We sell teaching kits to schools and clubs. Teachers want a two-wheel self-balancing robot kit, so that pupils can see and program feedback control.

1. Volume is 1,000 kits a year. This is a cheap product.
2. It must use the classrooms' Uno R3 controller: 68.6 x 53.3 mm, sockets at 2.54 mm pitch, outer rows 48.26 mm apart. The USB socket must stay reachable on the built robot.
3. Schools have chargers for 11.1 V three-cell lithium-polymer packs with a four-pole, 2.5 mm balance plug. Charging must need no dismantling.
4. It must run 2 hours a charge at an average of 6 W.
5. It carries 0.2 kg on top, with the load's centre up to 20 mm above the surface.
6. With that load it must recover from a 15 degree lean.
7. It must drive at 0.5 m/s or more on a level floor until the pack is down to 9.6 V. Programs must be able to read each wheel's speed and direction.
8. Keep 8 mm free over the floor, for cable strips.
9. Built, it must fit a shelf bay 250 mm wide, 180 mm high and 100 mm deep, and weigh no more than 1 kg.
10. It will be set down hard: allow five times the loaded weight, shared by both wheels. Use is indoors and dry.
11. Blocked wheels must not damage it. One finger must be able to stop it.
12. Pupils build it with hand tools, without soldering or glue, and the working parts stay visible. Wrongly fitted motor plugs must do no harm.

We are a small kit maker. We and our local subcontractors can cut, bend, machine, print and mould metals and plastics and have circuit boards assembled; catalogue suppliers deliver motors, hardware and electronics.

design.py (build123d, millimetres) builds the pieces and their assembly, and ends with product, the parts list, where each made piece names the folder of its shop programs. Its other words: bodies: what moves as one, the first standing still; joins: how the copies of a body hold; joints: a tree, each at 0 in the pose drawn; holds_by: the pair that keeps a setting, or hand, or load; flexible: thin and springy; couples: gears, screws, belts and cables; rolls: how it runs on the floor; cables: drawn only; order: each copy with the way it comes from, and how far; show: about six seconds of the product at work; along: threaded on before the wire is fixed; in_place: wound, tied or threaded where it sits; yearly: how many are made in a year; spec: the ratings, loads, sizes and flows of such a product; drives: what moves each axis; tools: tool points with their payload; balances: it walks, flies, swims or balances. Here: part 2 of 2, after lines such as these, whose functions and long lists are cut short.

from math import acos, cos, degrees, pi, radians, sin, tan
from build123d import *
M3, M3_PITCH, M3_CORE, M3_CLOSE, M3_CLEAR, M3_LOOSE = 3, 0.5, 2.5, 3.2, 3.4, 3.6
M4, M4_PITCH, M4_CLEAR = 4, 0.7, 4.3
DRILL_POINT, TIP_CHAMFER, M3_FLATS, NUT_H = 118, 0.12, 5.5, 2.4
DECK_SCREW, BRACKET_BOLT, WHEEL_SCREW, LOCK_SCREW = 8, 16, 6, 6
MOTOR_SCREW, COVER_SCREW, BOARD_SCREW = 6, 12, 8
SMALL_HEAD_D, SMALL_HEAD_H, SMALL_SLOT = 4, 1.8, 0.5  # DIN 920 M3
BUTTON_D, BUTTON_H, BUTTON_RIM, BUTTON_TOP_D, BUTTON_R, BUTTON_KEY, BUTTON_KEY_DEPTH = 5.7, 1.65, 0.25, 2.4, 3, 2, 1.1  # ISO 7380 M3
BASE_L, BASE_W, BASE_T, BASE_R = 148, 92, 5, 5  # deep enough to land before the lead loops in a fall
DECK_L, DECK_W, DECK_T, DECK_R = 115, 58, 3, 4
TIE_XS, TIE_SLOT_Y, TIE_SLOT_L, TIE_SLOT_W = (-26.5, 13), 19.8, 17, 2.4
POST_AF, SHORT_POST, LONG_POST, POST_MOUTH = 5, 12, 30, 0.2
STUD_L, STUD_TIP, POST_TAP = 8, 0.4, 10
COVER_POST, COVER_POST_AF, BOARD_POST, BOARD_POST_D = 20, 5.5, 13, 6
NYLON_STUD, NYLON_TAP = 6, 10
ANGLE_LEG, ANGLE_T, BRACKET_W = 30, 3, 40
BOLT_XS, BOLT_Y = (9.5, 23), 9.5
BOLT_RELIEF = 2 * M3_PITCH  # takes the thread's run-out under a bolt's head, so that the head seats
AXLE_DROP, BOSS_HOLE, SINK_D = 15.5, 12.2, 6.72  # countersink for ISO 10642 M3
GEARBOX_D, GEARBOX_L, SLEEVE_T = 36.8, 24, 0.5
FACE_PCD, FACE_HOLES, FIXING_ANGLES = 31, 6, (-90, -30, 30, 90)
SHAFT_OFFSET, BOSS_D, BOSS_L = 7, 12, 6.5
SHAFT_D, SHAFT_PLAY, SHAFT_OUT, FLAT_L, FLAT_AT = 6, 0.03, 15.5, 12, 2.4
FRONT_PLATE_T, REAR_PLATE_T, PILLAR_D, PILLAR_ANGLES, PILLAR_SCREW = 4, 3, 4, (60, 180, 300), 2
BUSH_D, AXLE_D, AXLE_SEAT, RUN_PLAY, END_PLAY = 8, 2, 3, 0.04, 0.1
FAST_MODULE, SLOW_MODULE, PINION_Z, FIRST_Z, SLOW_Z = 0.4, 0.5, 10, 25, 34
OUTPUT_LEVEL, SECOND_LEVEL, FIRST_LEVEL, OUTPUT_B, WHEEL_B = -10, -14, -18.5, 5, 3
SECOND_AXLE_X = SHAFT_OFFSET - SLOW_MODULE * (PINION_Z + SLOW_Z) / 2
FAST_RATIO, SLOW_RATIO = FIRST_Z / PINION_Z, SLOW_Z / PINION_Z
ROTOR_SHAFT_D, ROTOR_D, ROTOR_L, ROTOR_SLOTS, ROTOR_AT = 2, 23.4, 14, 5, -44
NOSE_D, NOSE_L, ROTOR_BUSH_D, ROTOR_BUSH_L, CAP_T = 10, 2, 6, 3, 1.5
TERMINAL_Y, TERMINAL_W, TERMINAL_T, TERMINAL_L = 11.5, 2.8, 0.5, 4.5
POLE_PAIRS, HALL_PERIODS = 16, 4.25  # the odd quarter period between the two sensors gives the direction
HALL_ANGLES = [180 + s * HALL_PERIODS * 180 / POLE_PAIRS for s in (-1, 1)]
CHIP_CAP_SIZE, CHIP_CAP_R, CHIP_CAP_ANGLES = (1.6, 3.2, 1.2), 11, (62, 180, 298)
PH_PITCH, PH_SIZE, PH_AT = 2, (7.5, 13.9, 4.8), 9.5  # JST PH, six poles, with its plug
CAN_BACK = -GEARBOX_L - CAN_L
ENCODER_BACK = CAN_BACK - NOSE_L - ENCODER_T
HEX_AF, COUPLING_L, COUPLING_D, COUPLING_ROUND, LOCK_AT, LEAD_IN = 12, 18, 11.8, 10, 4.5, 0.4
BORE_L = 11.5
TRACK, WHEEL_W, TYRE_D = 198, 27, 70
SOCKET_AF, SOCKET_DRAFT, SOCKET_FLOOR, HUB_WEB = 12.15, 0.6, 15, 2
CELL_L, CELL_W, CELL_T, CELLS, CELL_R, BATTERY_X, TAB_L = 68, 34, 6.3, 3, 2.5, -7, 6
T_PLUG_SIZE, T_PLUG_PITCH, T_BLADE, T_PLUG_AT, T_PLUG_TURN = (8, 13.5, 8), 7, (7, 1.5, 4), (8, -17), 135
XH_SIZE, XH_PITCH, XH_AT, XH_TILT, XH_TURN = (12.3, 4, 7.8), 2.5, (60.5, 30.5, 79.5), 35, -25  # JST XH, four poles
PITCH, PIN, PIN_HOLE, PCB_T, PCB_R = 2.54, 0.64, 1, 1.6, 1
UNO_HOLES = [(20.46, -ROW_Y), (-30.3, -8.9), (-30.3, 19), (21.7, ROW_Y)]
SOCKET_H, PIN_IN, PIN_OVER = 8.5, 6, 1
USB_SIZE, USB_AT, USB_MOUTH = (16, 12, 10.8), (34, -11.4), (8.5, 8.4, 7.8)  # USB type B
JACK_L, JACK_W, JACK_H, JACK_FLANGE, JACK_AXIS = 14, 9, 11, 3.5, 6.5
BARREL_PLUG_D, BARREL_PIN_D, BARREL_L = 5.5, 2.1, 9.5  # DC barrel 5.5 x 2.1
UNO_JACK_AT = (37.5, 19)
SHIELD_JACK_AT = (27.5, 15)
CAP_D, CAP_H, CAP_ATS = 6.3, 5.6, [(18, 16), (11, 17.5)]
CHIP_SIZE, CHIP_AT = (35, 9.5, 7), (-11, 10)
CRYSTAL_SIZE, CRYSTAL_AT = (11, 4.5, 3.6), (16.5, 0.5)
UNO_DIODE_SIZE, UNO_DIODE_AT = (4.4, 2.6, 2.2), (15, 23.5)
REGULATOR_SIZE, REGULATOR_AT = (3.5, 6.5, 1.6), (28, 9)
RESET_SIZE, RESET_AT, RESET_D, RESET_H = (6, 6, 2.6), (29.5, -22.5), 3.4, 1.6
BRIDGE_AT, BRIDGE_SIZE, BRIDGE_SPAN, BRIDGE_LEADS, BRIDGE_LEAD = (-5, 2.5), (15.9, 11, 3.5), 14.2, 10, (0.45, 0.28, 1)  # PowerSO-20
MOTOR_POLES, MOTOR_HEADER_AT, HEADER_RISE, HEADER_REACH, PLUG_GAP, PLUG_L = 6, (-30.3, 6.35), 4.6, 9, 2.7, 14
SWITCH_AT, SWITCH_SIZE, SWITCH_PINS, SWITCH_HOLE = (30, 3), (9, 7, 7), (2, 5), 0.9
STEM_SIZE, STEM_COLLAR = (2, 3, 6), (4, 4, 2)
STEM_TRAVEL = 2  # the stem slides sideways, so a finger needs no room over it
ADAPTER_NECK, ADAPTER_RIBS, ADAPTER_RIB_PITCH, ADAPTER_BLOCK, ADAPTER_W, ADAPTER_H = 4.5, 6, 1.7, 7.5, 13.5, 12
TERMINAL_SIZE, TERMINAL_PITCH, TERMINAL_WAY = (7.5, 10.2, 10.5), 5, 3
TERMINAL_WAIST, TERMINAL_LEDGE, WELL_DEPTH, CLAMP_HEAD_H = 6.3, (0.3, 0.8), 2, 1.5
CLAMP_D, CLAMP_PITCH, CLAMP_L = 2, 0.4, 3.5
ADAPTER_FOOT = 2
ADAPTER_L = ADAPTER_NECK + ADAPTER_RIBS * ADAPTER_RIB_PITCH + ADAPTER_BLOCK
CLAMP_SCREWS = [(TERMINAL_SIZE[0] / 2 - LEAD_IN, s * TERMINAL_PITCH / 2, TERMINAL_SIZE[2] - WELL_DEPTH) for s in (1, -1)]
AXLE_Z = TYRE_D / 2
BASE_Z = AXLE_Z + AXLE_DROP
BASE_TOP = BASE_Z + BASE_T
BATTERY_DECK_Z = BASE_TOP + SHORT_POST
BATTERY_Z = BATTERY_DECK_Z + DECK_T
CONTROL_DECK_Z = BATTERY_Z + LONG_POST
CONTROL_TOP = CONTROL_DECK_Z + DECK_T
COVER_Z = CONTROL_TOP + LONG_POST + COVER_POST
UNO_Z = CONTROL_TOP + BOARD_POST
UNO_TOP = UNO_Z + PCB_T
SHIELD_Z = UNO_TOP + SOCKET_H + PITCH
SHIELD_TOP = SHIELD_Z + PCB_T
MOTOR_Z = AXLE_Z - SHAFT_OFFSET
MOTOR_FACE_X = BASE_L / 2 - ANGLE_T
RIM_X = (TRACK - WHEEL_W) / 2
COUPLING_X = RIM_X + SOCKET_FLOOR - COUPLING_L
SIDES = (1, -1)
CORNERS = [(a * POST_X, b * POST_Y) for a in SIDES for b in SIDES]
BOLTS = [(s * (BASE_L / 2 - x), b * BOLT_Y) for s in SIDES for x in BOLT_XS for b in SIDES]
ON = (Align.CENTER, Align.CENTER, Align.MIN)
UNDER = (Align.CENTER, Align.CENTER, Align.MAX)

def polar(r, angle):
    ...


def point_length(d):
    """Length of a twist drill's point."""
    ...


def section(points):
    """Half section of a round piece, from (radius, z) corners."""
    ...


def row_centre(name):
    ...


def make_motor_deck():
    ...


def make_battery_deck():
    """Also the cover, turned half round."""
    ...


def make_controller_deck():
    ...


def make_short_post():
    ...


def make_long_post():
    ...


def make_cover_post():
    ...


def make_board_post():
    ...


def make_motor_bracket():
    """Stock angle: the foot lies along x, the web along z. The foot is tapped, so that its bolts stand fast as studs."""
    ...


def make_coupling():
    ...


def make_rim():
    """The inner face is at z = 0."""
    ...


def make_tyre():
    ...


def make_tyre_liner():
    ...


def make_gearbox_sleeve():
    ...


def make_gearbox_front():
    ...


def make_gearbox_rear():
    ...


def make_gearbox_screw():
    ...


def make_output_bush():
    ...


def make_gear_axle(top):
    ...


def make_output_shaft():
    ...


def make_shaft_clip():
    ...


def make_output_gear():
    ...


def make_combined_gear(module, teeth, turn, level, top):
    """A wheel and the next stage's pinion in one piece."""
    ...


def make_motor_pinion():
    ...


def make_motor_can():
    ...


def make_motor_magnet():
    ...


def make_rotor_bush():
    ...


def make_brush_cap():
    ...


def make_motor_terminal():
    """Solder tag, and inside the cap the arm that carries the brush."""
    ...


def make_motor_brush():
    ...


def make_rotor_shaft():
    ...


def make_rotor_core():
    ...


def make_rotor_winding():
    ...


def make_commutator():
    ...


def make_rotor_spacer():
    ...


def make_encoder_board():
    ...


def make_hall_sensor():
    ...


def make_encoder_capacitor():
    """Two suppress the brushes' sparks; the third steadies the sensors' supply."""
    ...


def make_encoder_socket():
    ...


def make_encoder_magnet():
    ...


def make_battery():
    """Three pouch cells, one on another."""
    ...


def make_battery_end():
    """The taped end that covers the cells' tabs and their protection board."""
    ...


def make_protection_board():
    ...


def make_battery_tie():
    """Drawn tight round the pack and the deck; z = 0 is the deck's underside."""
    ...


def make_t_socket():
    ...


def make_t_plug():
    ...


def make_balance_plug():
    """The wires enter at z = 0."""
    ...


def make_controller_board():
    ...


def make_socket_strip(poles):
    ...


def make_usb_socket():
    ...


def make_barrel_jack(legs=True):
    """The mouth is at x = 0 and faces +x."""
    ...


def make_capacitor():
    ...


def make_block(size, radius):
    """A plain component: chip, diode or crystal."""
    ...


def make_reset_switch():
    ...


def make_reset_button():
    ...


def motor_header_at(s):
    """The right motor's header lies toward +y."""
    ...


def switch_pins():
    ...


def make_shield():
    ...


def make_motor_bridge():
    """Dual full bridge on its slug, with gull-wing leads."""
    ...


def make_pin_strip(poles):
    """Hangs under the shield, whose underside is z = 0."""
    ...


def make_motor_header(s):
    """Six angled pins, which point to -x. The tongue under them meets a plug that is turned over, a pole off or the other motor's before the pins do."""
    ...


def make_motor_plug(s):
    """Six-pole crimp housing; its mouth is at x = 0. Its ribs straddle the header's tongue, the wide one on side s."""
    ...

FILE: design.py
def make_power_switch():
    """Its stem slides along x: out, toward the board's edge, is on; a push from the open end of the frame turns it off."""
    with BuildPart() as switch:
        Box(*SWITCH_SIZE, align=ON)
        with Locations(*switch_pins()):
            Box(TERMINAL_T, TERMINAL_T, PCB_T + PIN_OVER, align=UNDER)
        with Locations((0, 0, SWITCH_SIZE[2])):
            Box(STEM_COLLAR[0] + STEM_TRAVEL, *STEM_COLLAR[1:], align=UNDER, mode=Mode.SUBTRACT)
    return switch.part


def make_switch_stem():
    with BuildPart() as stem:
        Box(*STEM_COLLAR, align=ON)
        Box(*STEM_COLLAR, align=UNDER)
        Box(*STEM_SIZE, align=ON)
        with Locations((0, 0, STEM_SIZE[2] - 1)):
            Box(STEM_SIZE[0] + 2 * LEAD_IN, STEM_SIZE[1], 1, align=UNDER)
    return stem.part


def make_supply_plug():
    """Barrel plug with a ribbed grip; x = 0 is its shoulder, z = 0 its axis."""
    grip, neck, body = ADAPTER_L - ADAPTER_BLOCK, JACK_W / 2, ADAPTER_H / 2
    profile = [(BARREL_PIN_D / 2, -BARREL_L), (BARREL_PLUG_D / 2, -BARREL_L), (BARREL_PLUG_D / 2, 0), (neck, 0), (neck + LEAD_IN, ADAPTER_NECK)]
    for k in range(ADAPTER_RIBS):
        r, x = neck + 2 * LEAD_IN + (body - neck - 2 * LEAD_IN) * k / (ADAPTER_RIBS - 1), ADAPTER_NECK + k * ADAPTER_RIB_PITCH
        profile += [(r, x), (r, x + 1), (r - 2 * LEAD_IN, x + 1), (r - 2 * LEAD_IN, x + ADAPTER_RIB_PITCH)]
    with BuildPart() as plug:
        revolve(section(profile + [(0, grip), (0, 0), (BARREL_PIN_D / 2, 0)]).rotate(Axis.Y, 90), Axis.X)
        with BuildSketch(Plane.YZ.offset(grip)):
            RectangleRounded(ADAPTER_W, ADAPTER_H, ADAPTER_FOOT)
        extrude(amount=ADAPTER_BLOCK)
        with Locations((ADAPTER_L, 0, -body)):
            Box(TERMINAL_SIZE[0], TERMINAL_SIZE[1], ADAPTER_FOOT, align=(Align.MIN, Align.CENTER, Align.MIN))
    return plug.part


def make_supply_terminal():
    length, width, height = TERMINAL_SIZE
    with BuildPart() as block:
        with BuildSketch(Plane.XZ):
            Polygon((0, 0), (length, 0), (length, TERMINAL_WAIST), (length - ADAPTER_FOOT, height), (0, height), align=None)
        extrude(amount=width / 2, both=True)
        with Locations((0, 0, TERMINAL_WAIST)):
            Box(length, width + 2 * TERMINAL_LEDGE[0], TERMINAL_LEDGE[1], align=(Align.MIN, Align.CENTER, Align.MAX))
        with Locations(*[(length, s * TERMINAL_PITCH / 2, TERMINAL_WAY) for s in SIDES]):
            Box(length / 2, TERMINAL_WAY, TERMINAL_WAY + 1, align=(Align.MAX, Align.CENTER, Align.CENTER), mode=Mode.SUBTRACT)
        with Locations(*CLAMP_SCREWS):
            Cylinder(TERMINAL_WAY / 2 + END_PLAY, WELL_DEPTH, align=ON, mode=Mode.SUBTRACT)
            Cylinder(CLAMP_D / 2, CLAMP_L + 1, align=UNDER, mode=Mode.SUBTRACT)
    return block.part


def make_terminal_screw():
    with BuildPart() as screw:
        Cylinder(TERMINAL_WAY / 2, CLAMP_HEAD_H, align=ON)
        Cylinder(CLAMP_D / 2, CLAMP_L, align=UNDER)
        with Locations((0, 0, CLAMP_HEAD_H)):
            Box(TERMINAL_WAY, SMALL_SLOT, CLAMP_HEAD_H / 2, align=UNDER, mode=Mode.SUBTRACT)
    return screw.part


# ---------------------------------------------------------------- fasteners

def make_pan_screw(d, length):
    """ISO 7045."""
    head_d, head_h = {M3: (5.6, 2.4), M4: (8, 3.1)}[d]
    with BuildPart() as screw:
        Cylinder(head_d / 2, head_h, align=ON)
        fillet(screw.edges().sort_by(Axis.Z)[-1], 0.58 * head_h)
        Cylinder(d / 2, length, align=UNDER)
        chamfer(screw.edges().sort_by(Axis.Z)[0], TIP_CHAMFER * d)
        with Locations((0, 0, head_h)):
            with PolarLocations(0, 2, angular_range=180):
                Box(d, d / 4, head_h / 2, align=UNDER, mode=Mode.SUBTRACT)
    return screw.part


def make_board_screw():
    """DIN 920 M3: its small head clears the controller's ten-pole socket."""
    with BuildPart() as screw:
        Cylinder(SMALL_HEAD_D / 2, SMALL_HEAD_H, align=ON)
        fillet(screw.edges().sort_by(Axis.Z)[-1], SMALL_SLOT)
        Cylinder(M3 / 2, BOARD_SCREW, align=UNDER)
        chamfer(screw.edges().sort_by(Axis.Z)[0], TIP_CHAMFER * M3)
        with Locations((0, 0, SMALL_HEAD_H)):
            Box(SMALL_HEAD_D, SMALL_SLOT, SMALL_HEAD_H / 2, align=UNDER, mode=Mode.SUBTRACT)
    return screw.part


def make_sunk_screw():
    """ISO 10642 M3, with a 2 mm hexagon socket."""
    head = (SINK_D - M3) / 2
    with BuildPart() as screw:
        revolve(section([(0, 0), (SINK_D / 2, 0), (M3 / 2, -head), (M3 / 2, -MOTOR_SCREW), (0, -MOTOR_SCREW)]), Axis.Z)
        chamfer(screw.edges().sort_by(Axis.Z)[0], 0.1 * M3)
        with BuildSketch():
            RegularPolygon(1, 6, major_radius=False)
        extrude(amount=-1.3, mode=Mode.SUBTRACT)
    return screw.part


def hexagon_head(height):
    """M3 hexagon with its corners chamfered."""
    corner = tan(radians(30))
    with BuildPart() as head:
        with BuildSketch():
            RegularPolygon(M3_FLATS / 2, 6, major_radius=False)
        extrude(amount=height)
        revolve(section([(0, 0), (M3_FLATS / 2, 0), (M3_FLATS / 2 + 1, corner), (M3_FLATS / 2 + 1, height - corner), (M3_FLATS / 2, height), (0, height)]), Axis.Z, mode=Mode.INTERSECT)
    return head.part


def make_nut():
    """ISO 4032 M3."""
    with BuildPart() as nut:
        add(hexagon_head(NUT_H))
        Hole(M3 / 2)
    return nut.part


def make_bracket_bolt():
    """ISO 7380 M3: it is driven home in the bracket before the motor covers it, and its low, domed head clears the gearbox."""
    with BuildPart() as bolt:
        with BuildSketch(Plane.XZ):
            with BuildLine():
                dome = RadiusArc((BUTTON_TOP_D / 2, BUTTON_H), (BUTTON_D / 2, BUTTON_RIM), BUTTON_R)
                Polyline(dome @ 1, (BUTTON_D / 2, 0), (0, 0), (0, BUTTON_H), dome @ 0)
            make_face()
        revolve(axis=Axis.Z)
        Cylinder(M3 / 2, BRACKET_BOLT, align=UNDER)
        chamfer(bolt.edges().sort_by(Axis.Z)[0], TIP_CHAMFER * M3)
        with BuildSketch(Plane.XY.offset(BUTTON_H)):
            RegularPolygon(BUTTON_KEY / 2, 6, major_radius=False)
        extrude(amount=-BUTTON_KEY_DEPTH, mode=Mode.SUBTRACT)
    return bolt.part


def make_locking_screw():
    """ISO 4026 M3, with a 1.5 hexagon socket."""
    with BuildPart() as screw:
        Cylinder(M3 / 2, LOCK_SCREW, align=UNDER)
        chamfer(screw.edges().sort_by(Axis.Z)[0], TIP_CHAMFER * M3)
        with BuildSketch():
            RegularPolygon(0.75, 6, major_radius=False)
        extrude(amount=-2, mode=Mode.SUBTRACT)
    return screw.part


# ---------------------------------------------------------------- places

def on_axle(s, x, z=AXLE_Z):
    """Frame on side s: z points out along the axle, x up."""
    return Plane((s * x, 0, z), x_dir=(0, 0, 1), z_dir=(s, 0, 0)).location


MOTORS = [on_axle(s, MOTOR_FACE_X, MOTOR_Z) for s in SIDES]
OUTPUTS = [m * Pos(SHAFT_OFFSET, 0) for m in MOTORS]
SECONDS = [m * Pos(SECOND_AXLE_X, 0) for m in MOTORS]
COUPLINGS = [on_axle(s, COUPLING_X) for s in SIDES]
RIMS = [on_axle(s, RIM_X) for s in SIDES]
TYRES = [on_axle(s, TRACK / 2) for s in SIDES]
FLIP = Rot(180, 0, 0)
T_PLUG = Pos(*T_PLUG_AT, BASE_TOP) * Rot(0, 0, T_PLUG_TURN)
BALANCE_PLUG = Pos(XH_AT) * Rot(0, -XH_TILT, 0) * Rot(0, 0, XH_TURN)
SUPPLY_PLUG = Pos(*SHIELD_JACK_AT, SHIELD_TOP + JACK_AXIS)
TERMINAL = SUPPLY_PLUG * Pos(ADAPTER_L, 0, ADAPTER_FOOT - ADAPTER_H / 2)
MOTOR_HEADERS = [Pos(*motor_header_at(s), SHIELD_TOP) for s in SIDES]
MOTOR_PLUGS = [h * Pos(-PLUG_GAP, 0, HEADER_RISE) for h in MOTOR_HEADERS]
STEM_AT = (SWITCH_AT[0] - STEM_TRAVEL / 2, SWITCH_AT[1], SHIELD_TOP + SWITCH_SIZE[2])
BATTERY_END_X = BATTERY_X + CELL_L / 2

if __name__ == "__main__":
    battery_deck, bracket, short_post, long_post = make_battery_deck(), make_motor_bracket(), make_short_post(), make_long_post()
    cover_post, board_post, coupling, rim, tyre, liner = make_cover_post(), make_board_post(), make_coupling(), make_rim(), make_tyre(), make_tyre_liner()
    deck_screw, wheel_screw, bolt = make_pan_screw(M3, DECK_SCREW), make_pan_screw(M4, WHEEL_SCREW), make_bracket_bolt()
    nut, locking_screw, tie, capacitor = make_nut(), make_locking_screw(), make_battery_tie(), make_capacitor()
    motor_screw, cover_screw, board_screw = make_sunk_screw(), make_pan_screw(M3, COVER_SCREW), make_board_screw()
    sleeve, front, rear, gearbox_screw, bush = make_gearbox_sleeve(), make_gearbox_front(), make_gearbox_rear(), make_gearbox_screw(), make_output_bush()
    first_axle, second_axle = make_gear_axle(OUTPUT_LEVEL + AXLE_SEAT), make_gear_axle(AXLE_SEAT - FRONT_PLATE_T)
    first_gear = make_combined_gear(FAST_MODULE, FIRST_Z, 0, FIRST_LEVEL, OUTPUT_LEVEL - END_PLAY)
    second_gear = make_combined_gear(SLOW_MODULE, SLOW_Z, 0.5, SECOND_LEVEL, -FRONT_PLATE_T - END_PLAY)
    shaft, clip, output_gear, pinion = make_output_shaft(), make_shaft_clip(), make_output_gear(), make_motor_pinion()
    can, magnet, rotor_bush, cap, terminal, brush = make_motor_can(), make_motor_magnet(), make_rotor_bush(), make_brush_cap(), make_motor_terminal(), make_motor_brush()
    rotor_shaft, core, winding, commutator, spacer = make_rotor_shaft(), make_rotor_core(), make_rotor_winding(), make_commutator(), make_rotor_spacer()
    encoder, hall, encoder_socket, disc = make_encoder_board(), make_hall_sensor(), make_encoder_socket(), make_encoder_magnet()
    encoder_capacitor, terminal_screw = make_encoder_capacitor(), make_terminal_screw()
    sockets, strips = {n: make_socket_strip(n) for n in (6, 8, 10)}, {n: make_pin_strip(n) for n in (6, 8, 10)}

    assembly = Compound(children=[
        Pos(0, 0, BASE_Z) * make_motor_deck(),  # Motor deck-1
        Pos(0, 0, BATTERY_DECK_Z) * battery_deck,  # Battery deck-1
        Pos(0, 0, CONTROL_DECK_Z) * make_controller_deck(),  # Controller deck-1
        Pos(0, 0, COVER_Z) * Rot(0, 0, 180) * battery_deck,  # Cover-1
        *[Rot(0, 0, turn) * Pos(-BASE_L / 2, 0, BASE_Z) * FLIP * bracket for turn in (180, 0)],  # Motor bracket
        *[Pos(*p, BASE_Z - ANGLE_T) * FLIP * bolt for p in BOLTS],  # Bracket bolt
        *[Pos(*p, BASE_TOP) * nut for p in BOLTS],  # Bracket nut
        *[Pos(*p, BASE_TOP) * short_post for p in CORNERS],  # Short post
        *[Pos(*p, z) * long_post for z in (BATTERY_Z, CONTROL_TOP) for p in CORNERS],  # Long post
        *[Pos(*p, CONTROL_TOP + LONG_POST) * cover_post for p in CORNERS],  # Cover post
        *[Pos(*p, BASE_Z) * FLIP * deck_screw for p in CORNERS],  # Deck screw
        *[Pos(*p, COVER_Z + DECK_T) * cover_screw for p in CORNERS],  # Cover screw
        *[m * Pos(*polar(FACE_PCD / 2, a), ANGLE_T) * motor_screw for m in MOTORS for a in FIXING_ANGLES],  # Motor screw
        *[m * sleeve for m in MOTORS],  # Gearbox sleeve
        *[m * front for m in MOTORS],  # Gearbox front plate
        *[m * rear for m in MOTORS],  # Gearbox rear plate
        *[m * Pos(*polar(FACE_PCD / 2, a)) * gearbox_screw for m in MOTORS for a in PILLAR_ANGLES],  # Gearbox screw
        *[o * bush for o in OUTPUTS],  # Output bush
        *[o * first_axle for o in OUTPUTS],  # First axle
        *[o * second_axle for o in SECONDS],  # Second axle
        *[o * first_gear for o in OUTPUTS],  # First gear
        *[o * second_gear for o in SECONDS],  # Second gear
        *[o * output_gear for o in OUTPUTS],  # Output gear
        *[o * shaft for o in OUTPUTS],  # Output shaft
        *[o * clip for o in OUTPUTS],  # Shaft clip
        *[m * can for m in MOTORS],  # Motor can
        *[m * Rot(0, 0, a) * magnet for m in MOTORS for a in (0, 180)],  # Motor magnet
        *[m * Pos(0, 0, z) * rotor_bush for m in MOTORS for z in (NOSE_L - GEARBOX_L - ROTOR_BUSH_L, CAN_BACK - NOSE_L)],  # Rotor bush
        *[m * cap for m in MOTORS],  # Brush cap
        *[m * Rot(0, 0, a) * terminal for m in MOTORS for a in (0, 180)],  # Motor terminal
        *[m * Rot(0, 0, a) * brush for m in MOTORS for a in (0, 180)],  # Motor brush
        *[m * rotor_shaft for m in MOTORS],  # Rotor shaft
        *[m * core for m in MOTORS],  # Rotor core
        *[m * winding for m in MOTORS],  # Rotor winding
        *[m * commutator for m in MOTORS],  # Commutator
        *[m * spacer for m in MOTORS],  # Rotor spacer
        *[m * pinion for m in MOTORS],  # Motor pinion
        *[m * encoder for m in MOTORS],  # Encoder board
        *[m * Rot(0, 0, a) * hall for m in MOTORS for a in HALL_ANGLES],  # Hall sensor
        *[m * Rot(0, 0, a) * encoder_capacitor for m in MOTORS for a in CHIP_CAP_ANGLES],  # Encoder capacitor
        *[m * encoder_socket for m in MOTORS],  # Encoder socket
        *[m * disc for m in MOTORS],  # Encoder magnet
        *[c * coupling for c in COUPLINGS],  # Coupling
        *[c * Pos(FLAT_AT + LOCK_SCREW, 0, LOCK_AT) * Rot(0, 90, 0) * locking_screw for c in COUPLINGS],  # Locking screw
        *[r * rim for r in RIMS],  # Rim
        *[t * tyre for t in TYRES],  # Tyre
        *[t * liner for t in TYRES],  # Tyre liner
        *[r * Pos(0, 0, SOCKET_FLOOR + HUB_WEB) * wheel_screw for r in RIMS],  # Wheel screw
        Pos(BATTERY_X, 0, BATTERY_Z) * make_battery(),  # Battery-1
        Pos(BATTERY_END_X, 0, BATTERY_Z) * make_battery_end(),  # Battery end-1
        Pos(BATTERY_END_X, 0, BATTERY_Z) * make_protection_board(),  # Protection board-1
        *[Pos(x, 0, BATTERY_DECK_Z) * tie for x in TIE_XS],  # Battery tie
        T_PLUG * make_t_socket(),  # T-socket-1
        T_PLUG * make_t_plug(),  # T-plug-1
        BALANCE_PLUG * make_balance_plug(),  # Balance plug-1
        *[Pos(*p, CONTROL_TOP) * board_post for p in UNO_HOLES[:3]],  # Board post
        *[Pos(*p, CONTROL_DECK_Z) * FLIP * nut for p in UNO_HOLES[:3]],  # Board nut
        *[Pos(*p, UNO_TOP) * board_screw for p in UNO_HOLES[:3]],  # Board screw
        Pos(0, 0, UNO_Z) * make_controller_board(),  # Controller board-1
        Pos(*row_centre("analog"), UNO_TOP) * sockets[6],  # Six-pole socket-1
        *[Pos(*row_centre(name), UNO_TOP) * sockets[8] for name in ("power", "low")],  # Eight-pole socket
        Pos(*row_centre("high"), UNO_TOP) * sockets[10],  # Ten-pole socket-1
        Pos(*USB_AT, UNO_TOP) * make_usb_socket(),  # USB socket-1
        Pos(*UNO_JACK_AT, UNO_TOP) * make_barrel_jack(legs=False),  # Controller jack-1
        *[Pos(*p, UNO_TOP) * capacitor for p in CAP_ATS],  # Controller capacitor
        Pos(*CHIP_AT, UNO_TOP) * make_block(CHIP_SIZE, LEAD_IN),  # Microcontroller-1
        Pos(*CRYSTAL_AT, UNO_TOP) * make_block(CRYSTAL_SIZE, CRYSTAL_SIZE[1] / 2 - END_PLAY),  # Crystal-1
        Pos(*UNO_DIODE_AT, UNO_TOP) * make_block(UNO_DIODE_SIZE, END_PLAY),  # Controller diode-1
        Pos(*REGULATOR_AT, UNO_TOP) * make_block(REGULATOR_SIZE, END_PLAY),  # Controller regulator-1
        Pos(*RESET_AT, UNO_TOP) * make_reset_switch(),  # Reset switch-1
        Pos(*RESET_AT, UNO_TOP + RESET_SIZE[2]) * make_reset_button(),  # Reset button-1
        Pos(0, 0, SHIELD_Z) * make_shield(),  # Shield-1
        Pos(*BRIDGE_AT, SHIELD_TOP) * make_motor_bridge(),  # Motor bridge-1
        Pos(*row_centre("analog"), SHIELD_Z) * strips[6],  # Six-pin strip-1
        *[Pos(*row_centre(name), SHIELD_Z) * strips[8] for name in ("power", "low")],  # Eight-pin strip
        Pos(*row_centre("high"), SHIELD_Z) * strips[10],  # Ten-pin strip-1
        MOTOR_HEADERS[0] * make_motor_header(1),  # Right motor header-1
        MOTOR_HEADERS[1] * make_motor_header(-1),  # Left motor header-1
        MOTOR_PLUGS[0] * make_motor_plug(1),  # Right motor plug-1
        MOTOR_PLUGS[1] * make_motor_plug(-1),  # Left motor plug-1
        Pos(*SHIELD_JACK_AT, SHIELD_TOP) * make_barrel_jack(),  # Supply jack-1
        Pos(*SWITCH_AT, SHIELD_TOP) * make_power_switch(),  # Power switch-1
        Pos(STEM_AT) * make_switch_stem(),  # Switch stem-1
        SUPPLY_PLUG * make_supply_plug(),  # Supply plug-1
        TERMINAL * make_supply_terminal(),  # Supply terminal-1
        *[TERMINAL * Pos(p) * terminal_screw for p in CLAMP_SCREWS],  # Terminal screw
    ])


# ---------------------------------------------------------------- cables

def lead(d, colour, points, start, end):
    """A wire on the frame, smooth through its points."""
    points = [Vector(p) for p in points]
    ways = [Vector(start), *((b - a).normalized() + (c - b).normalized() for a, b, c in zip(points, points[1:], points[2:])), Vector(end)]
    return {"d": d, "finish": f"{colour} plastic", "through": [["frame", [round(v, 2) for v in p], [round(v, 3) for v in w.normalized()]] for p, w in zip(points, ways)]}


def strand(stations, k, count):
    """Wire k of several side by side; each station is their middle, the step from wire to wire and, in a bundle, the offset of its two rows."""
    return [Vector(p) + Vector(step) * (k - (count - 1) / 2) + Vector(*rows) * (-1) ** k for p, step, *rows in stations]


def ribbon(d, colours, stations, start, end):
    return [lead(d, colour, strand(stations, k, len(colours)), start, end) for k, colour in enumerate(colours)]


def harness(stations):
    """A motor's six wires. Two change places under the deck, one over the others and one under them."""
    wires = []
    for k, (colour, signal) in enumerate(zip(MOTOR_WIRES, PLUG_POLES)):
        pole = SOCKET_POLES.index(signal)
        socket, *crossing = strand(stations[:2], pole, MOTOR_POLES) + strand(stations[2:3], k, MOTOR_POLES)
        rise = Vector(0, 0, CROSSING * ((pole > k) - (pole < k)))
        wires.append(lead(WIRE_D, colour, [socket, *(p + rise for p in crossing), *strand(stations[3:], k, MOTOR_POLES)], (0, 0, 1), (1, 0, 0)))
    return wires


def place(location, *point):
    return (location * Pos(*point)).position


def heading(location, *way):
    return place(location, *way) - location.position


WIRE_D, POWER_D, BATTERY_LEAD_D, WRAP_D, W = 1.2, 2.6, 3.5, 5.6, 1.25
WRAP = [(-49.3, 8.5, 82), (-49.5, 10.5, 101), (-51.5, 12.5, 114), (-56, 13.5, 123)]
RED, BLACK, WHITE = "#d2282d", "#18181a", "#e6e6e6"
MOTOR_WIRES = (WHITE, "#b0306a", "#2850b4", "#1e8c5a", BLACK, "#e6dc46")
ENCODER_WAYS = [place(m, PH_AT + PH_SIZE[0] / 2 - 1, 0, ENCODER_BACK - PH_SIZE[2] / 2) for m in MOTORS]
PLUG_WAYS = [place(p, -PLUG_L, 0, 0) for p in MOTOR_PLUGS]
# Both harnesses are wired alike. The poles of the motor's socket and of the shield's plug, each counted along its own y:
SOCKET_POLES = ("encoder B", "encoder A", "5 V", "ground", "winding minus", "winding plus")
PLUG_POLES = ("encoder B", "winding plus", "5 V", "ground", "winding minus", "encoder A")
CROSSING = 1.4  # the two crossing wires' rise and fall
ENCODER_STEPS = [heading(m, 0, PH_PITCH, 0) for m in MOTORS]
PLUG_STEPS = [heading(p, 0, PITCH, 0) for p in MOTOR_PLUGS]
RIGHT_HARNESS = [
    (ENCODER_WAYS[0], ENCODER_STEPS[0]), ((5, -2, 46.5), (0.6, -1.3, 0)), ((-5, -12, 46.5), (0.9, -0.9, 0)), ((-13.5, -18.5, 46.5), (1.2, -0.4, 0)),
    ((-17, -23.5, 52.5), (W, 0, 0)), ((-18, -17.5, 59), (W, 0, 0)), ((-27, -5, 58.5), (0.9, 0.9, 0)), ((-41, 1.5, 59), (0, W, 0)),
    ((-48.3, 3, 67), (0, W, 0)), *[(p, (0, 0.7, 0), (-0.55, 0, 0)) for p in WRAP], ((-55.5, 14, 132), (0, 1.8, 0)), (PLUG_WAYS[0], PLUG_STEPS[0])]
LEFT_HARNESS = [
    (ENCODER_WAYS[1], ENCODER_STEPS[1]), ((-16, -0.5, 47.3), (0, 1.6, 0)), ((-24, -6, 47.3), (-0.9, 0.9, 0)), ((-27.5, -17, 46.3), (-W, 0, 0)),
    ((-28, -23.5, 52.5), (-W, 0, 0)), ((-27, -25, 59), (-1, -0.7, 0.2)), ((-20, -25, 63.5), (0, -W, 0)), ((-14, -25, 64), (0, -W, 0)),
    ((-6, -17, 64), (W, 0, 0)), ((-14, -9, 64), (0, W, 0)), ((-30, -8, 63), (0, W, 0)), ((-43, -6.5, 60), (0, W, 0)), ((-51, -4, 67.5), (0, W, 0)),
    ((-51, -3, 85), (0, W, 0)), ((-51, -3, 101), (0, W, 0)), ((-50, -13, 109), (0.6, 0, 1.1)), ((-47, -27, 109), (W, 0, 0)), ((-49, -38, 103), (1.1, -0.9, 0.4)),
    ((-39, -42, 98), (0, -1.1, 0.6)), ((-24, -40, 104), (0.2, -1.2, 0.2)), ((-17.5, -36, 118), (1, -0.8, 0)), ((-18.5, -31, 133), (W, 0, 0)),
    ((-21, -22, 147), (W, 0, 0)), ((-31, -10, 149.5), (0.8, 1, 0)), ((-48, -3, 148), (0, W, 0)), ((-57, -1.5, 140.5), (0, 1.7, 0)), (PLUG_WAYS[1], PLUG_STEPS[1])]
PACK_END = BATTERY_END_X + TAB_L
T_WAYS = {(a, s): place(T_PLUG, a * T_PLUG_SIZE[0], s * T_PLUG_PITCH / 2, T_PLUG_SIZE[2] / 2) for a in SIDES for s in SIDES}
T_HEADING = heading(T_PLUG, 1, 0, 0)
TERMINAL_WAYS = {s: place(TERMINAL, TERMINAL_SIZE[0] - 1, s * TERMINAL_PITCH / 2, TERMINAL_WAY) for s in SIDES}

# Supply rails
#   Battery, 11.1 V (9.6 to 12.6), 4.3 A at most: pack and its protection board, T-plug, supply terminal and plug, jack, 5 A fuse, switch transistors, bridge and step-down converter.
#   7.5 V, 0.2 A, from the shield's step-down converter: the controller's VIN, through a diode that keeps the controller's USB and jack from feeding the bridge.
#   That leaves 0.4 W to the controller's regulator.
#   5 V, 0.2 A, from the controller's regulator: bridge logic, current limit, encoders, buzzer, serial socket.
#   3.3 V, 5 mA, from the shield's regulator: gyroscope and accelerometer, on I2C.
# Left motor: bridge A, and its encoder on D2 and D4, by the long harness. Right motor: bridge B, and its encoder on D3 and D5, by the short harness.
# Each 6 ohm winding draws 1.5 A stalled behind the bridge, and would draw 3.1 A when reversed at full speed. A shunt and a comparator on each channel
# chop the bridge's enable line at 1.8 A (2 A at most), whatever the program does; bridge, plugs and wires bear that.
# Balancing takes 0.2 A a motor (1.5 W in the bridge), rated torque 0.6 A (3 W). A thermistor beside the bridge lowers the limit as it warms,
# to 1.45 A at 50 C and 0.9 A at 85 C, so that blocked wheels leave it under its 130 C.
# The power switch is the stop: a finger pushed in from the right end slides it off, which cuts both drives. There is no brake.
# The supply plug draws out past the corner post, and the T-connector comes out at the front on the slack of its leads. The balance lead is for the charger only.
CABLES = [
    *harness(RIGHT_HARNESS),
    *harness(LEFT_HARNESS),
    lead(WRAP_D, "clear", WRAP, (0, 0.25, 1), (-0.25, 0.1, 1)),
    lead(BATTERY_LEAD_D, BLACK, [(PACK_END, -7, 85), (41, -15, 86.5), (47, -31, 84.5), (48.5, -41, 75), (42, -43.5, 66.5), (31, -39.5, 62), T_WAYS[-1, 1]], (1, -0.6, 0), T_HEADING),
    lead(BATTERY_LEAD_D, RED, [(PACK_END, -7, 80.5), (43, -15, 81.5), (51, -30.5, 80.5), (52, -41, 70.5), (44.5, -43, 61.5), (32, -34.5, 58), T_WAYS[-1, -1]], (1, -0.6, 0), T_HEADING),
    lead(POWER_D, BLACK, [T_WAYS[1, 1], (-12, 2, 59), (-19, 20, 60), (-15, 31.5, 65), (-3, 30.5, 72), (22, 23, 78.5), (37, 21, 87), (46.5, 14.5, 93.5), (50.5, 11, 102), (55, 14.5, 112), (62.5, 17.5, 121.5), (63.5, 17.5, 131.5), TERMINAL_WAYS[1]], T_HEADING, (-1, 0, 0)),
    lead(POWER_D, RED, [T_WAYS[1, -1], (-6, 4, 59), (-12, 21, 59.5), (-7, 32, 64), (6, 31.5, 70), (26, 24, 76), (40, 20, 84), (47.5, 12, 92), (50.5, 8, 102), (56, 10.5, 112), (63, 12.5, 121.5), (63.5, 12.5, 131.5), TERMINAL_WAYS[-1]], T_HEADING, (-1, 0, 0)),
    *ribbon(WIRE_D, (WHITE, RED, WHITE, BLACK), [((PACK_END, 9, 77), (0, W, 0)), ((41, 16, 76), (-0.9, 0.9, 0)), ((46, 28, 80), (-1, 0, 0.7)), ((53.5, 32, 84.5), (-0.3, 0.3, 1.2)),
                                                 (BALANCE_PLUG.position, heading(BALANCE_PLUG, XH_PITCH, 0, 0))], (1, 0, 0), heading(BALANCE_PLUG, 0, 0, -1)),
]


# ---------------------------------------------------------------- product

def copies(name, *numbers):
    return [f"{name}-{n}" for n in numbers]


def first(name, count):
    return copies(name, *range(1, count + 1))


def thread(male, d, pitch, start, end):
    return {"male": male, "d": d, "pitch": pitch, "from": start, "to": end}


def spacer_threads(length, stud=NYLON_STUD, tap=NYLON_TAP):
    return [thread(True, M3, M3_PITCH, [0, 0, 0], [0, 0, -stud]), thread(False, M3, M3_PITCH, [0, 0, length], [0, 0, length - tap])]


def step(names, way, travel):
    return {"put": names, "from": list(way), "travel": travel}


GEAR_MOTOR = f"gear motor 37 mm, 12 V, 360 rpm, 2 A stalled, spur gearbox 28.9:1, Hall encoder {4 * POLE_PAIRS} counts"
CONTROLLER = "Uno R3 controller board, ATmega328P, 5 V"
BATTERY = "lithium polymer battery 3S 11.1 V 1.3 Ah, protected, 8 A"
WHEEL = f"model-car wheel {TYRE_D} x {WHEEL_W} with tyre and foam liner, {HEX_AF} mm hexagon hub"
SWITCH = "slide switch with upright stem, two poles, 30 V 0.3 A"
ADAPTER = "DC barrel plug 5.5 x 2.1 with screw terminal, 5 A"
RED_ACRYLIC, BLACK_PLASTIC, NYLON, CAN_GREY = "#c81e28 plastic", "#202022 plastic", "#eeeadc plastic", "#8e908e paint"
# Parts of one gear motor: copies, body, material, finish, grams
MOTOR_PARTS = {
    "Gearbox sleeve": (1, "frame", "steel", "#85868a paint", 10.7), "Gearbox front plate": (1, "frame", "zinc", "#66686c paint", 26), "Gearbox rear plate": (1, "frame", "zinc", "zinc", 22),
    "Gearbox screw": (3, "frame", "steel", "blackened steel", 0.2), "Output bush": (1, "frame", "sintered bronze", "bronze", 1.7),
    "First axle": (1, "frame", "hardened steel", "steel", 0.4), "Second axle": (1, "frame", "hardened steel", "steel", 0.5),
    "Motor can": (1, "frame", "steel", CAN_GREY, 30), "Motor magnet": (2, "frame", "ferrite", "#303032 paint", 12), "Rotor bush": (2, "frame", "sintered bronze", "bronze", 0.5),
    "Brush cap": (1, "frame", "steel", "#6c6e70 paint", 7), "Motor terminal": (2, "frame", "phosphor bronze", "tin", 0.2), "Motor brush": (2, "frame", "graphite", "#202022 paint", 0.1),
    "Encoder board": (1, "frame", "FR4", "#17663a plastic", 1.1), "Hall sensor": (2, "frame", "epoxy", BLACK_PLASTIC, 0.1), "Encoder socket": (1, "frame", "PA6", NYLON, 0.7),
    "Encoder capacitor": (len(CHIP_CAP_ANGLES), "frame", "ceramic", "#b08a5a plastic", 0.03),
    "Output shaft": (1, "wheel", "hardened steel", "steel", 6.8), "Output gear": (1, "wheel", "hardened steel", "steel", 7.2), "Shaft clip": (1, "wheel", "spring steel", "blackened steel", 0.2),
    "Second gear": (1, "second gear", "hardened steel", "steel", 5.8), "First gear": (1, "first gear", "hardened steel", "steel", 2.4),
    "Rotor shaft": (1, "rotor", "hardened steel", "steel", 1.3), "Rotor core": (1, "rotor", "electrical steel", "steel", 23), "Rotor winding": (1, "rotor", "copper", "copper", 17),
    "Commutator": (1, "rotor", "copper", "copper", 1.2), "Rotor spacer": (1, "rotor", "brass", "brass", 0.4), "Motor pinion": (1, "rotor", "hardened steel", "steel", 0.4),
    "Encoder magnet": (1, "rotor", "ferrite", "#3a3436 paint", 3.6)}
# Parts of the controller: copies, finish, grams
CONTROLLER_PARTS = {
    "Controller board": (1, "#1e4690 plastic", 12), "Six-pole socket": (1, BLACK_PLASTIC, 0.5), "Eight-pole socket": (2, BLACK_PLASTIC, 0.7), "Ten-pole socket": (1, BLACK_PLASTIC, 0.8),
    "USB socket": (1, "nickel", 3.2), "Controller jack": (1, BLACK_PLASTIC, 1.5), "Controller capacitor": (2, "aluminium", 0.3), "Microcontroller": (1, BLACK_PLASTIC, 3.8),
    "Crystal": (1, "nickel", 0.5), "Controller diode": (1, BLACK_PLASTIC, 0.1), "Controller regulator": (1, BLACK_PLASTIC, 0.1),
    "Reset switch": (1, "nickel", 0.2), "Reset button": (1, "#c8503c plastic", 0.1)}
PIN_STRIPS = {"Six-pin strip-1": "Six-pole socket-1", "Eight-pin strip-1": "Eight-pole socket-1", "Eight-pin strip-2": "Eight-pole socket-2", "Ten-pin strip-1": "Ten-pole socket-1"}
SOLDERED = [*PIN_STRIPS, "Motor bridge-1", "Right motor header-1", "Left motor header-1", "Supply jack-1", "Power switch-1"]
HANDS = ((1, "right", 1), (2, "left", -1))
UP, DOWN = (0, 0, 1), (0, 0, -1)
RATED, PEAK, WHEEL_RPM = 0.1, 0.4, 360


def motor_copies(n, body=None):
    return [f"{name}-{(n - 1) * count + k + 1}" for name, (count, on, *_) in MOTOR_PARTS.items() if body in (None, on) for k in range(count)]


def hinge(name, x, z):
    return {"name": name, "type": "hinge", "on": "frame", "moves": name, "at": [x, 0, z], "axis": [1, 0, 0]}


product = {
    "name": "Two-wheel self-balancing robot",
    "yearly": 1000,
    "pieces": {
        "Motor deck": {"folder": "motor_deck", "material": "acrylic", "finish": RED_ACRYLIC},
        "Battery deck": {"folder": "battery_deck", "material": "acrylic", "finish": RED_ACRYLIC},
        "Cover": {"folder": "battery_deck", "material": "acrylic", "finish": RED_ACRYLIC},
        "Controller deck": {"folder": "controller_deck", "material": "acrylic", "finish": RED_ACRYLIC},
        "Motor bracket": {"folder": "motor_bracket", "material": "aluminium 6063-T6", "finish": "aluminium",
                          "threads": [thread(False, M3, M3_PITCH, [x, s * BOLT_Y, 0], [x, s * BOLT_Y, ANGLE_T - BOLT_RELIEF]) for x in BOLT_XS for s in SIDES]},
        "Shield": {"folder": "shield", "material": "FR4", "finish": "#c01820 plastic"},
        "Short post": {"bought": f"brass hexagon spacer M3 x {SHORT_POST}, female at both ends", "material": "brass", "finish": "brass", "grams": 1.5,
                       "threads": [thread(False, M3, M3_PITCH, [0, 0, 0], [0, 0, SHORT_POST])]},

        "Long post": {"bought": f"brass hexagon spacer M3 x {LONG_POST}, male and female", "material": "brass", "finish": "brass", "grams": 5.4,
                      "threads": spacer_threads(LONG_POST, STUD_L, POST_TAP)},
        "Coupling": {"bought": f"brass wheel coupling, {SHAFT_D} mm bore, {HEX_AF} mm hexagon, {COUPLING_L} long", "material": "brass", "finish": "brass", "grams": 14,
                     "threads": [thread(False, M4, M4_PITCH, [0, 0, COUPLING_L], [0, 0, BORE_L + point_length(SHAFT_D - M4)]),
                                 thread(False, M3, M3_PITCH, [COUPLING_D / 2, 0, LOCK_AT], [SHAFT_D / 2, 0, LOCK_AT])]},
        "Rim": {"bought": WHEEL, "material": "ABS", "finish": "#4450e6 paint", "grams": 13},
        "Tyre": {"bought": WHEEL, "material": "rubber NR", "finish": "black rubber", "grams": 19},
        "Tyre liner": {"bought": WHEEL, "material": "foam", "finish": "#505050 plastic", "grams": 1},
        "Bracket bolt": {"bought": f"ISO7380 M3x{BRACKET_BOLT}", "finish": "zinc steel"},
        "Bracket nut": {"bought": "ISO4032 M3"},
        "Deck screw": {"bought": f"ISO7045 M3x{DECK_SCREW}"},
        "Motor screw": {"bought": f"ISO10642 M3x{MOTOR_SCREW}", "finish": "zinc steel"},
        "Cover screw": {"bought": f"ISO7045 M3x{COVER_SCREW}"},
        "Board screw": {"bought": f"DIN 920 small-head screw M3 x {BOARD_SCREW}", "material": "steel", "finish": "zinc steel", "grams": 0.5,
                        "threads": [thread(True, M3, M3_PITCH, [0, 0, 0], [0, 0, -BOARD_SCREW])]},
        "Board nut": {"bought": "ISO4032 M3"},
        "Wheel screw": {"bought": f"ISO7045 M4x{WHEEL_SCREW}"},
        "Locking screw": {"bought": f"ISO4026 M3x{LOCK_SCREW}"},
        "Cover post": {"bought": "nylon hexagon spacer M3 x 20, male and female", "material": "PA6", "finish": NYLON, "grams": 0.6, "threads": spacer_threads(COVER_POST)},
        "Board post": {"bought": "nylon round spacer M3 x 13, male and female", "material": "PA6", "finish": NYLON, "grams": 0.4, "threads": spacer_threads(BOARD_POST)},
        **{name: {"bought": GEAR_MOTOR, "material": material, "finish": finish, "grams": grams} for name, (_, _, material, finish, grams) in MOTOR_PARTS.items()},
        **{name: {"bought": CONTROLLER, "finish": finish, "grams": grams} for name, (_, finish, grams) in CONTROLLER_PARTS.items()},
        "Battery": {"bought": BATTERY, "finish": "#d4d4d8 paint", "grams": 104},
        "Battery end": {"bought": BATTERY, "finish": "#3c2c30 plastic", "grams": 12},
        "Protection board": {"bought": BATTERY, "material": "FR4", "finish": "#17663a plastic", "grams": 2},
        "Balance plug": {"bought": "JST XH plug, 4 poles", "material": "PA6", "finish": NYLON, "grams": 0.4},
        "Battery tie": {"bought": "nylon cable tie 3.6 x 200", "material": "PA6", "finish": NYLON, "grams": 0.6, "flexible": True},
        "T-socket": {"bought": "T-connector socket, 50 A", "material": "PA6", "finish": "#c8323c plastic", "grams": 2},
        "T-plug": {"bought": "T-connector plug, 50 A", "material": "PA6", "finish": "#c8323c plastic", "grams": 2},
        "Six-pin strip": {"bought": "pin header 1 x 6, 2.54 pitch, 3 A", "finish": BLACK_PLASTIC, "grams": 0.4},
        "Eight-pin strip": {"bought": "pin header 1 x 8, 2.54 pitch, 3 A", "finish": BLACK_PLASTIC, "grams": 0.5},
        "Ten-pin strip": {"bought": "pin header 1 x 10, 2.54 pitch, 3 A", "finish": BLACK_PLASTIC, "grams": 0.6},
        "Motor bridge": {"bought": "L298P dual full-bridge driver, 46 V, 2 A a channel", "material": "epoxy", "finish": BLACK_PLASTIC, "grams": 1.9},
        "Right motor header": {"bought": "polarised angled header 1 x 6, 2.54 pitch, 3 A, right key", "finish": BLACK_PLASTIC, "grams": 0.7},
        "Left motor header": {"bought": "polarised angled header 1 x 6, 2.54 pitch, 3 A, left key", "finish": BLACK_PLASTIC, "grams": 0.7},
        "Right motor plug": {"bought": "polarised crimp plug 1 x 6, 2.54 pitch, 3 A, right key", "finish": BLACK_PLASTIC, "grams": 1},
        "Left motor plug": {"bought": "polarised crimp plug 1 x 6, 2.54 pitch, 3 A, left key", "finish": BLACK_PLASTIC, "grams": 1},
        "Supply jack": {"bought": "DC barrel jack 5.5 x 2.1, 5 A", "finish": BLACK_PLASTIC, "grams": 1.5},
        "Power switch": {"bought": SWITCH, "finish": BLACK_PLASTIC, "grams": 0.5},
        "Switch stem": {"bought": SWITCH, "finish": "#3c96e6 plastic", "grams": 0.1},
        "Supply plug": {"bought": ADAPTER, "finish": BLACK_PLASTIC, "grams": 4},
        "Supply terminal": {"bought": ADAPTER, "finish": "#64b978 plastic", "grams": 1.3,
                            "threads": [thread(False, CLAMP_D, CLAMP_PITCH, [x, y, z], [x, y, z - CLAMP_L]) for x, y, z in CLAMP_SCREWS]},
        "Terminal screw": {"bought": ADAPTER, "finish": "nickel", "grams": 0.15, "threads": [thread(True, CLAMP_D, CLAMP_PITCH, [0, 0, 0], [0, 0, -CLAMP_L])]},
    },
    "bodies": {
        "frame": ["Motor deck-1"],
        "power button": ["Switch stem-1"],
        **{f"{hand} {body}": motor_copies(n, body) + [f"{name}-{n}" for name in ("Coupling", "Locking screw", "Rim", "Tyre", "Tyre liner", "Wheel screw") if body == "wheel"]
           for n, hand, _ in HANDS for body in ("wheel", "second gear", "first gear", "rotor")},
    },
    "joins": [
        *[[name, "Shield-1", "solder"] for name in SOLDERED],
        *[[copy, "Controller board-1", "solder"] for name, (count, *_) in CONTROLLER_PARTS.items() if name not in ("Controller board", "Reset button") for copy in first(name, count)],
        ["Supply terminal-1", "Supply plug-1", "solder"],  # it comes with its pins soldered to the barrel's contacts
        # Plugs hold by their spring contacts, and pull off by hand
        *[[strip, socket, "press"] for strip, socket in PIN_STRIPS.items()],
        *[[f"{hand} motor plug-1", f"{hand} motor header-1", "press"] for hand in ("Right", "Left")],
        ["Supply plug-1", "Supply jack-1", "press"], ["T-plug-1", "T-socket-1", "press"],
        ["Reset button-1", "Reset switch-1", "press"],
        ["T-socket-1", "Motor deck-1", "rests"],  # it lies loose, and its stiff leads keep it between the decks
        ["Battery end-1", "Battery-1", "glue"],  # adhesive tape round the pack's end
        *[[name, held, "tie"] for name in first("Battery tie", 2) for held in ("Battery-1", "Battery deck-1")],
        *[[f"Tyre-{n}", f"Rim-{n}", "snap"] for n, _, _ in HANDS],  # the wheel comes with its beads stretched into the seats, where they grip
    ],
    "joints": [
        *[hinge(f"{hand} {body}", s * (MOTOR_FACE_X + level), z) for _, hand, s in HANDS
          for body, level, z in (("wheel", 0, AXLE_Z), ("second gear", SECOND_LEVEL, MOTOR_Z + SECOND_AXLE_X), ("first gear", FIRST_LEVEL, AXLE_Z), ("rotor", ROTOR_AT, MOTOR_Z))],
        {"name": "power button", "type": "slide", "on": "frame", "moves": "power button", "at": STEM_AT, "axis": [1, 0, 0], "range": [0, STEM_TRAVEL],
         "holds_by": ["Power switch-1", "Switch stem-1"]},
    ],
    "couples": [{"follows": f"{hand} {fast}", "drive": f"{hand} {slow}", "ratio": -ratio, "between": [f"{pinion}-{n}", f"{wheel}-{n}"]} for n, hand, _ in HANDS
                for fast, slow, ratio, pinion, wheel in (("second gear", "wheel", SLOW_RATIO, "Second gear", "Output gear"), ("first gear", "second gear", SLOW_RATIO, "First gear", "Second gear"),
                                                         ("rotor", "first gear", FAST_RATIO, "Motor pinion", "First gear"))],
    # The motors' ratings at 12 V; behind the bridge a full pack gives about 0.3 N m and 320 rpm
    "drives": [{"joint": f"{hand} wheel", "by": [f"Motor can-{n}", f"Rotor core-{n}"], "rated": RATED, "peak": PEAK, "speed": WHEEL_RPM * 6, "brake": False} for n, hand, _ in HANDS],
    "tools": [{"on": "Cover-1", "at": [0, 0, COVER_Z + DECK_T], "payload_kg": 0.2}],
    "balances": True,
    "rolls": {"along": [0, -1, 0], "wheels": [[f"{hand} wheel", f"Tyre-{n}"] for n, hand, _ in HANDS]},
    "cables": CABLES,
    # What clamps acrylic or nylon is tightened to 0.06 N m over its running torque: 100 N, or 9 MPa under the smallest face, a post's.
    # The bracket bolts seat on aluminium with 0.6 N m, so that they stand still under their nuts.
    # Liquid lockers craze acrylic and ABS, so the brass posts' studs, the bracket bolts (in the foot and under the nut) and the deck, locking, wheel
    # and motor screws are ordered with a nylon locking patch
    # The leads go through their slots as each deck goes on. The supply lead is clamped in its terminal while it is dead; the T-connector is joined last, and pushed in between the decks.
    # The balance plug comes on the pack's lead, and the bridge is reflowed with the shield's other parts
    "order": [
        {"put": ["Motor deck-1"]},
        step(first("Short post", 4), UP, 15), step(first("Deck screw", 4), DOWN, 15),
        *[s for n, hand, side in HANDS for s in (
            {"group": f"{hand} drive", "steps": [
                {"put": [f"Motor bracket-{n}"]}, step(copies("Bracket bolt", *range(4 * n - 3, 4 * n + 1)), DOWN, 40), step(motor_copies(n), (-side, 0, 0), 55),
                step(copies("Motor screw", *range(4 * n - 3, 4 * n + 1)), (side, 0, 0), 15)]},
            step([f"@{hand} drive"], DOWN, 25))],
        step(first("Bracket nut", 8), UP, 15),
        {"group": "battery", "steps": [{"put": ["Battery deck-1"]}, step(["Battery-1", "Protection board-1", "Battery end-1"], UP, 25), {"put": first("Battery tie", 2), "in_place": "tied"}]},
        step(["@battery"], UP, 30), step(["Balance plug-1"], (0, 1, 0), 20), step(first("Long post", 4), UP, 20),
        {"group": "controller", "steps": [
            {"put": ["Controller deck-1"]}, step(first("Board post", 3), UP, 15), step(first("Board nut", 3), DOWN, 15),
            step([c for name, (count, *_) in CONTROLLER_PARTS.items() for c in first(name, count)], UP, 20), step(first("Board screw", 3), UP, 20)]},
        step(["@controller"], UP, 30), step(copies("Long post", 5, 6, 7, 8), UP, 20),
        {"group": "shield", "steps": [{"put": ["Shield-1"]}, step(["Motor bridge-1"], UP, 10), step(list(PIN_STRIPS), DOWN, 10),
                                      *[step([name], UP, 10) for name in ("Right motor header-1", "Left motor header-1", "Supply jack-1")], step(["Power switch-1", "Switch stem-1"], UP, 10)]},
        step(["@shield"], UP, 20), *[step([plug], (-1, 0, 0), 15) for plug in ("Right motor plug-1", "Left motor plug-1")],
        *[s for n, hand, side in HANDS for s in (
            step([f"Coupling-{n}"], (side, 0, 0), 20), step([f"Locking screw-{n}"], UP, 10),
            step([f"Rim-{n}", f"Tyre liner-{n}", f"Tyre-{n}"], (side, 0, 0), 30), step([f"Wheel screw-{n}"], (side, 0, 0), 15))],
        step(first("Cover post", 4), UP, 15), step(["Cover-1"], UP, 15), step(first("Cover screw", 4), UP, 20),
        step(["Supply plug-1", "Supply terminal-1", *first("Terminal screw", 2)], (1, 0, 0), 45),
        {"group": "T-connector", "steps": [{"put": ["T-socket-1"]}, step(["T-plug-1"], T_HEADING, 12)]}, step(["@T-connector"], (0, -1, 0), 30),
    ],
    "show": [{"move": {"power button": STEM_TRAVEL}, "seconds": 0.3}, {"light": True, "seconds": 0.3},
             *[{"move": {"roll": mm}, "seconds": seconds} for mm, seconds in ((-20, 0.4), (15, 0.4), (-10, 0.3), (240, 1.6), (220, 0.4), (230, 0.3), (-15, 1.7), (0, 0.5))]],
    "spec": {"grams": 925, "size": [225, None, 159], "volts": 11.1, "watts": 6, "run_hours": 2},
}
product["pieces"]["Gearbox front plate"]["threads"] = [thread(False, M3, M3_PITCH, [*polar(FACE_PCD / 2, a), 0], [*polar(FACE_PCD / 2, a), -FRONT_PLATE_T]) for a in FIXING_ANGLES]
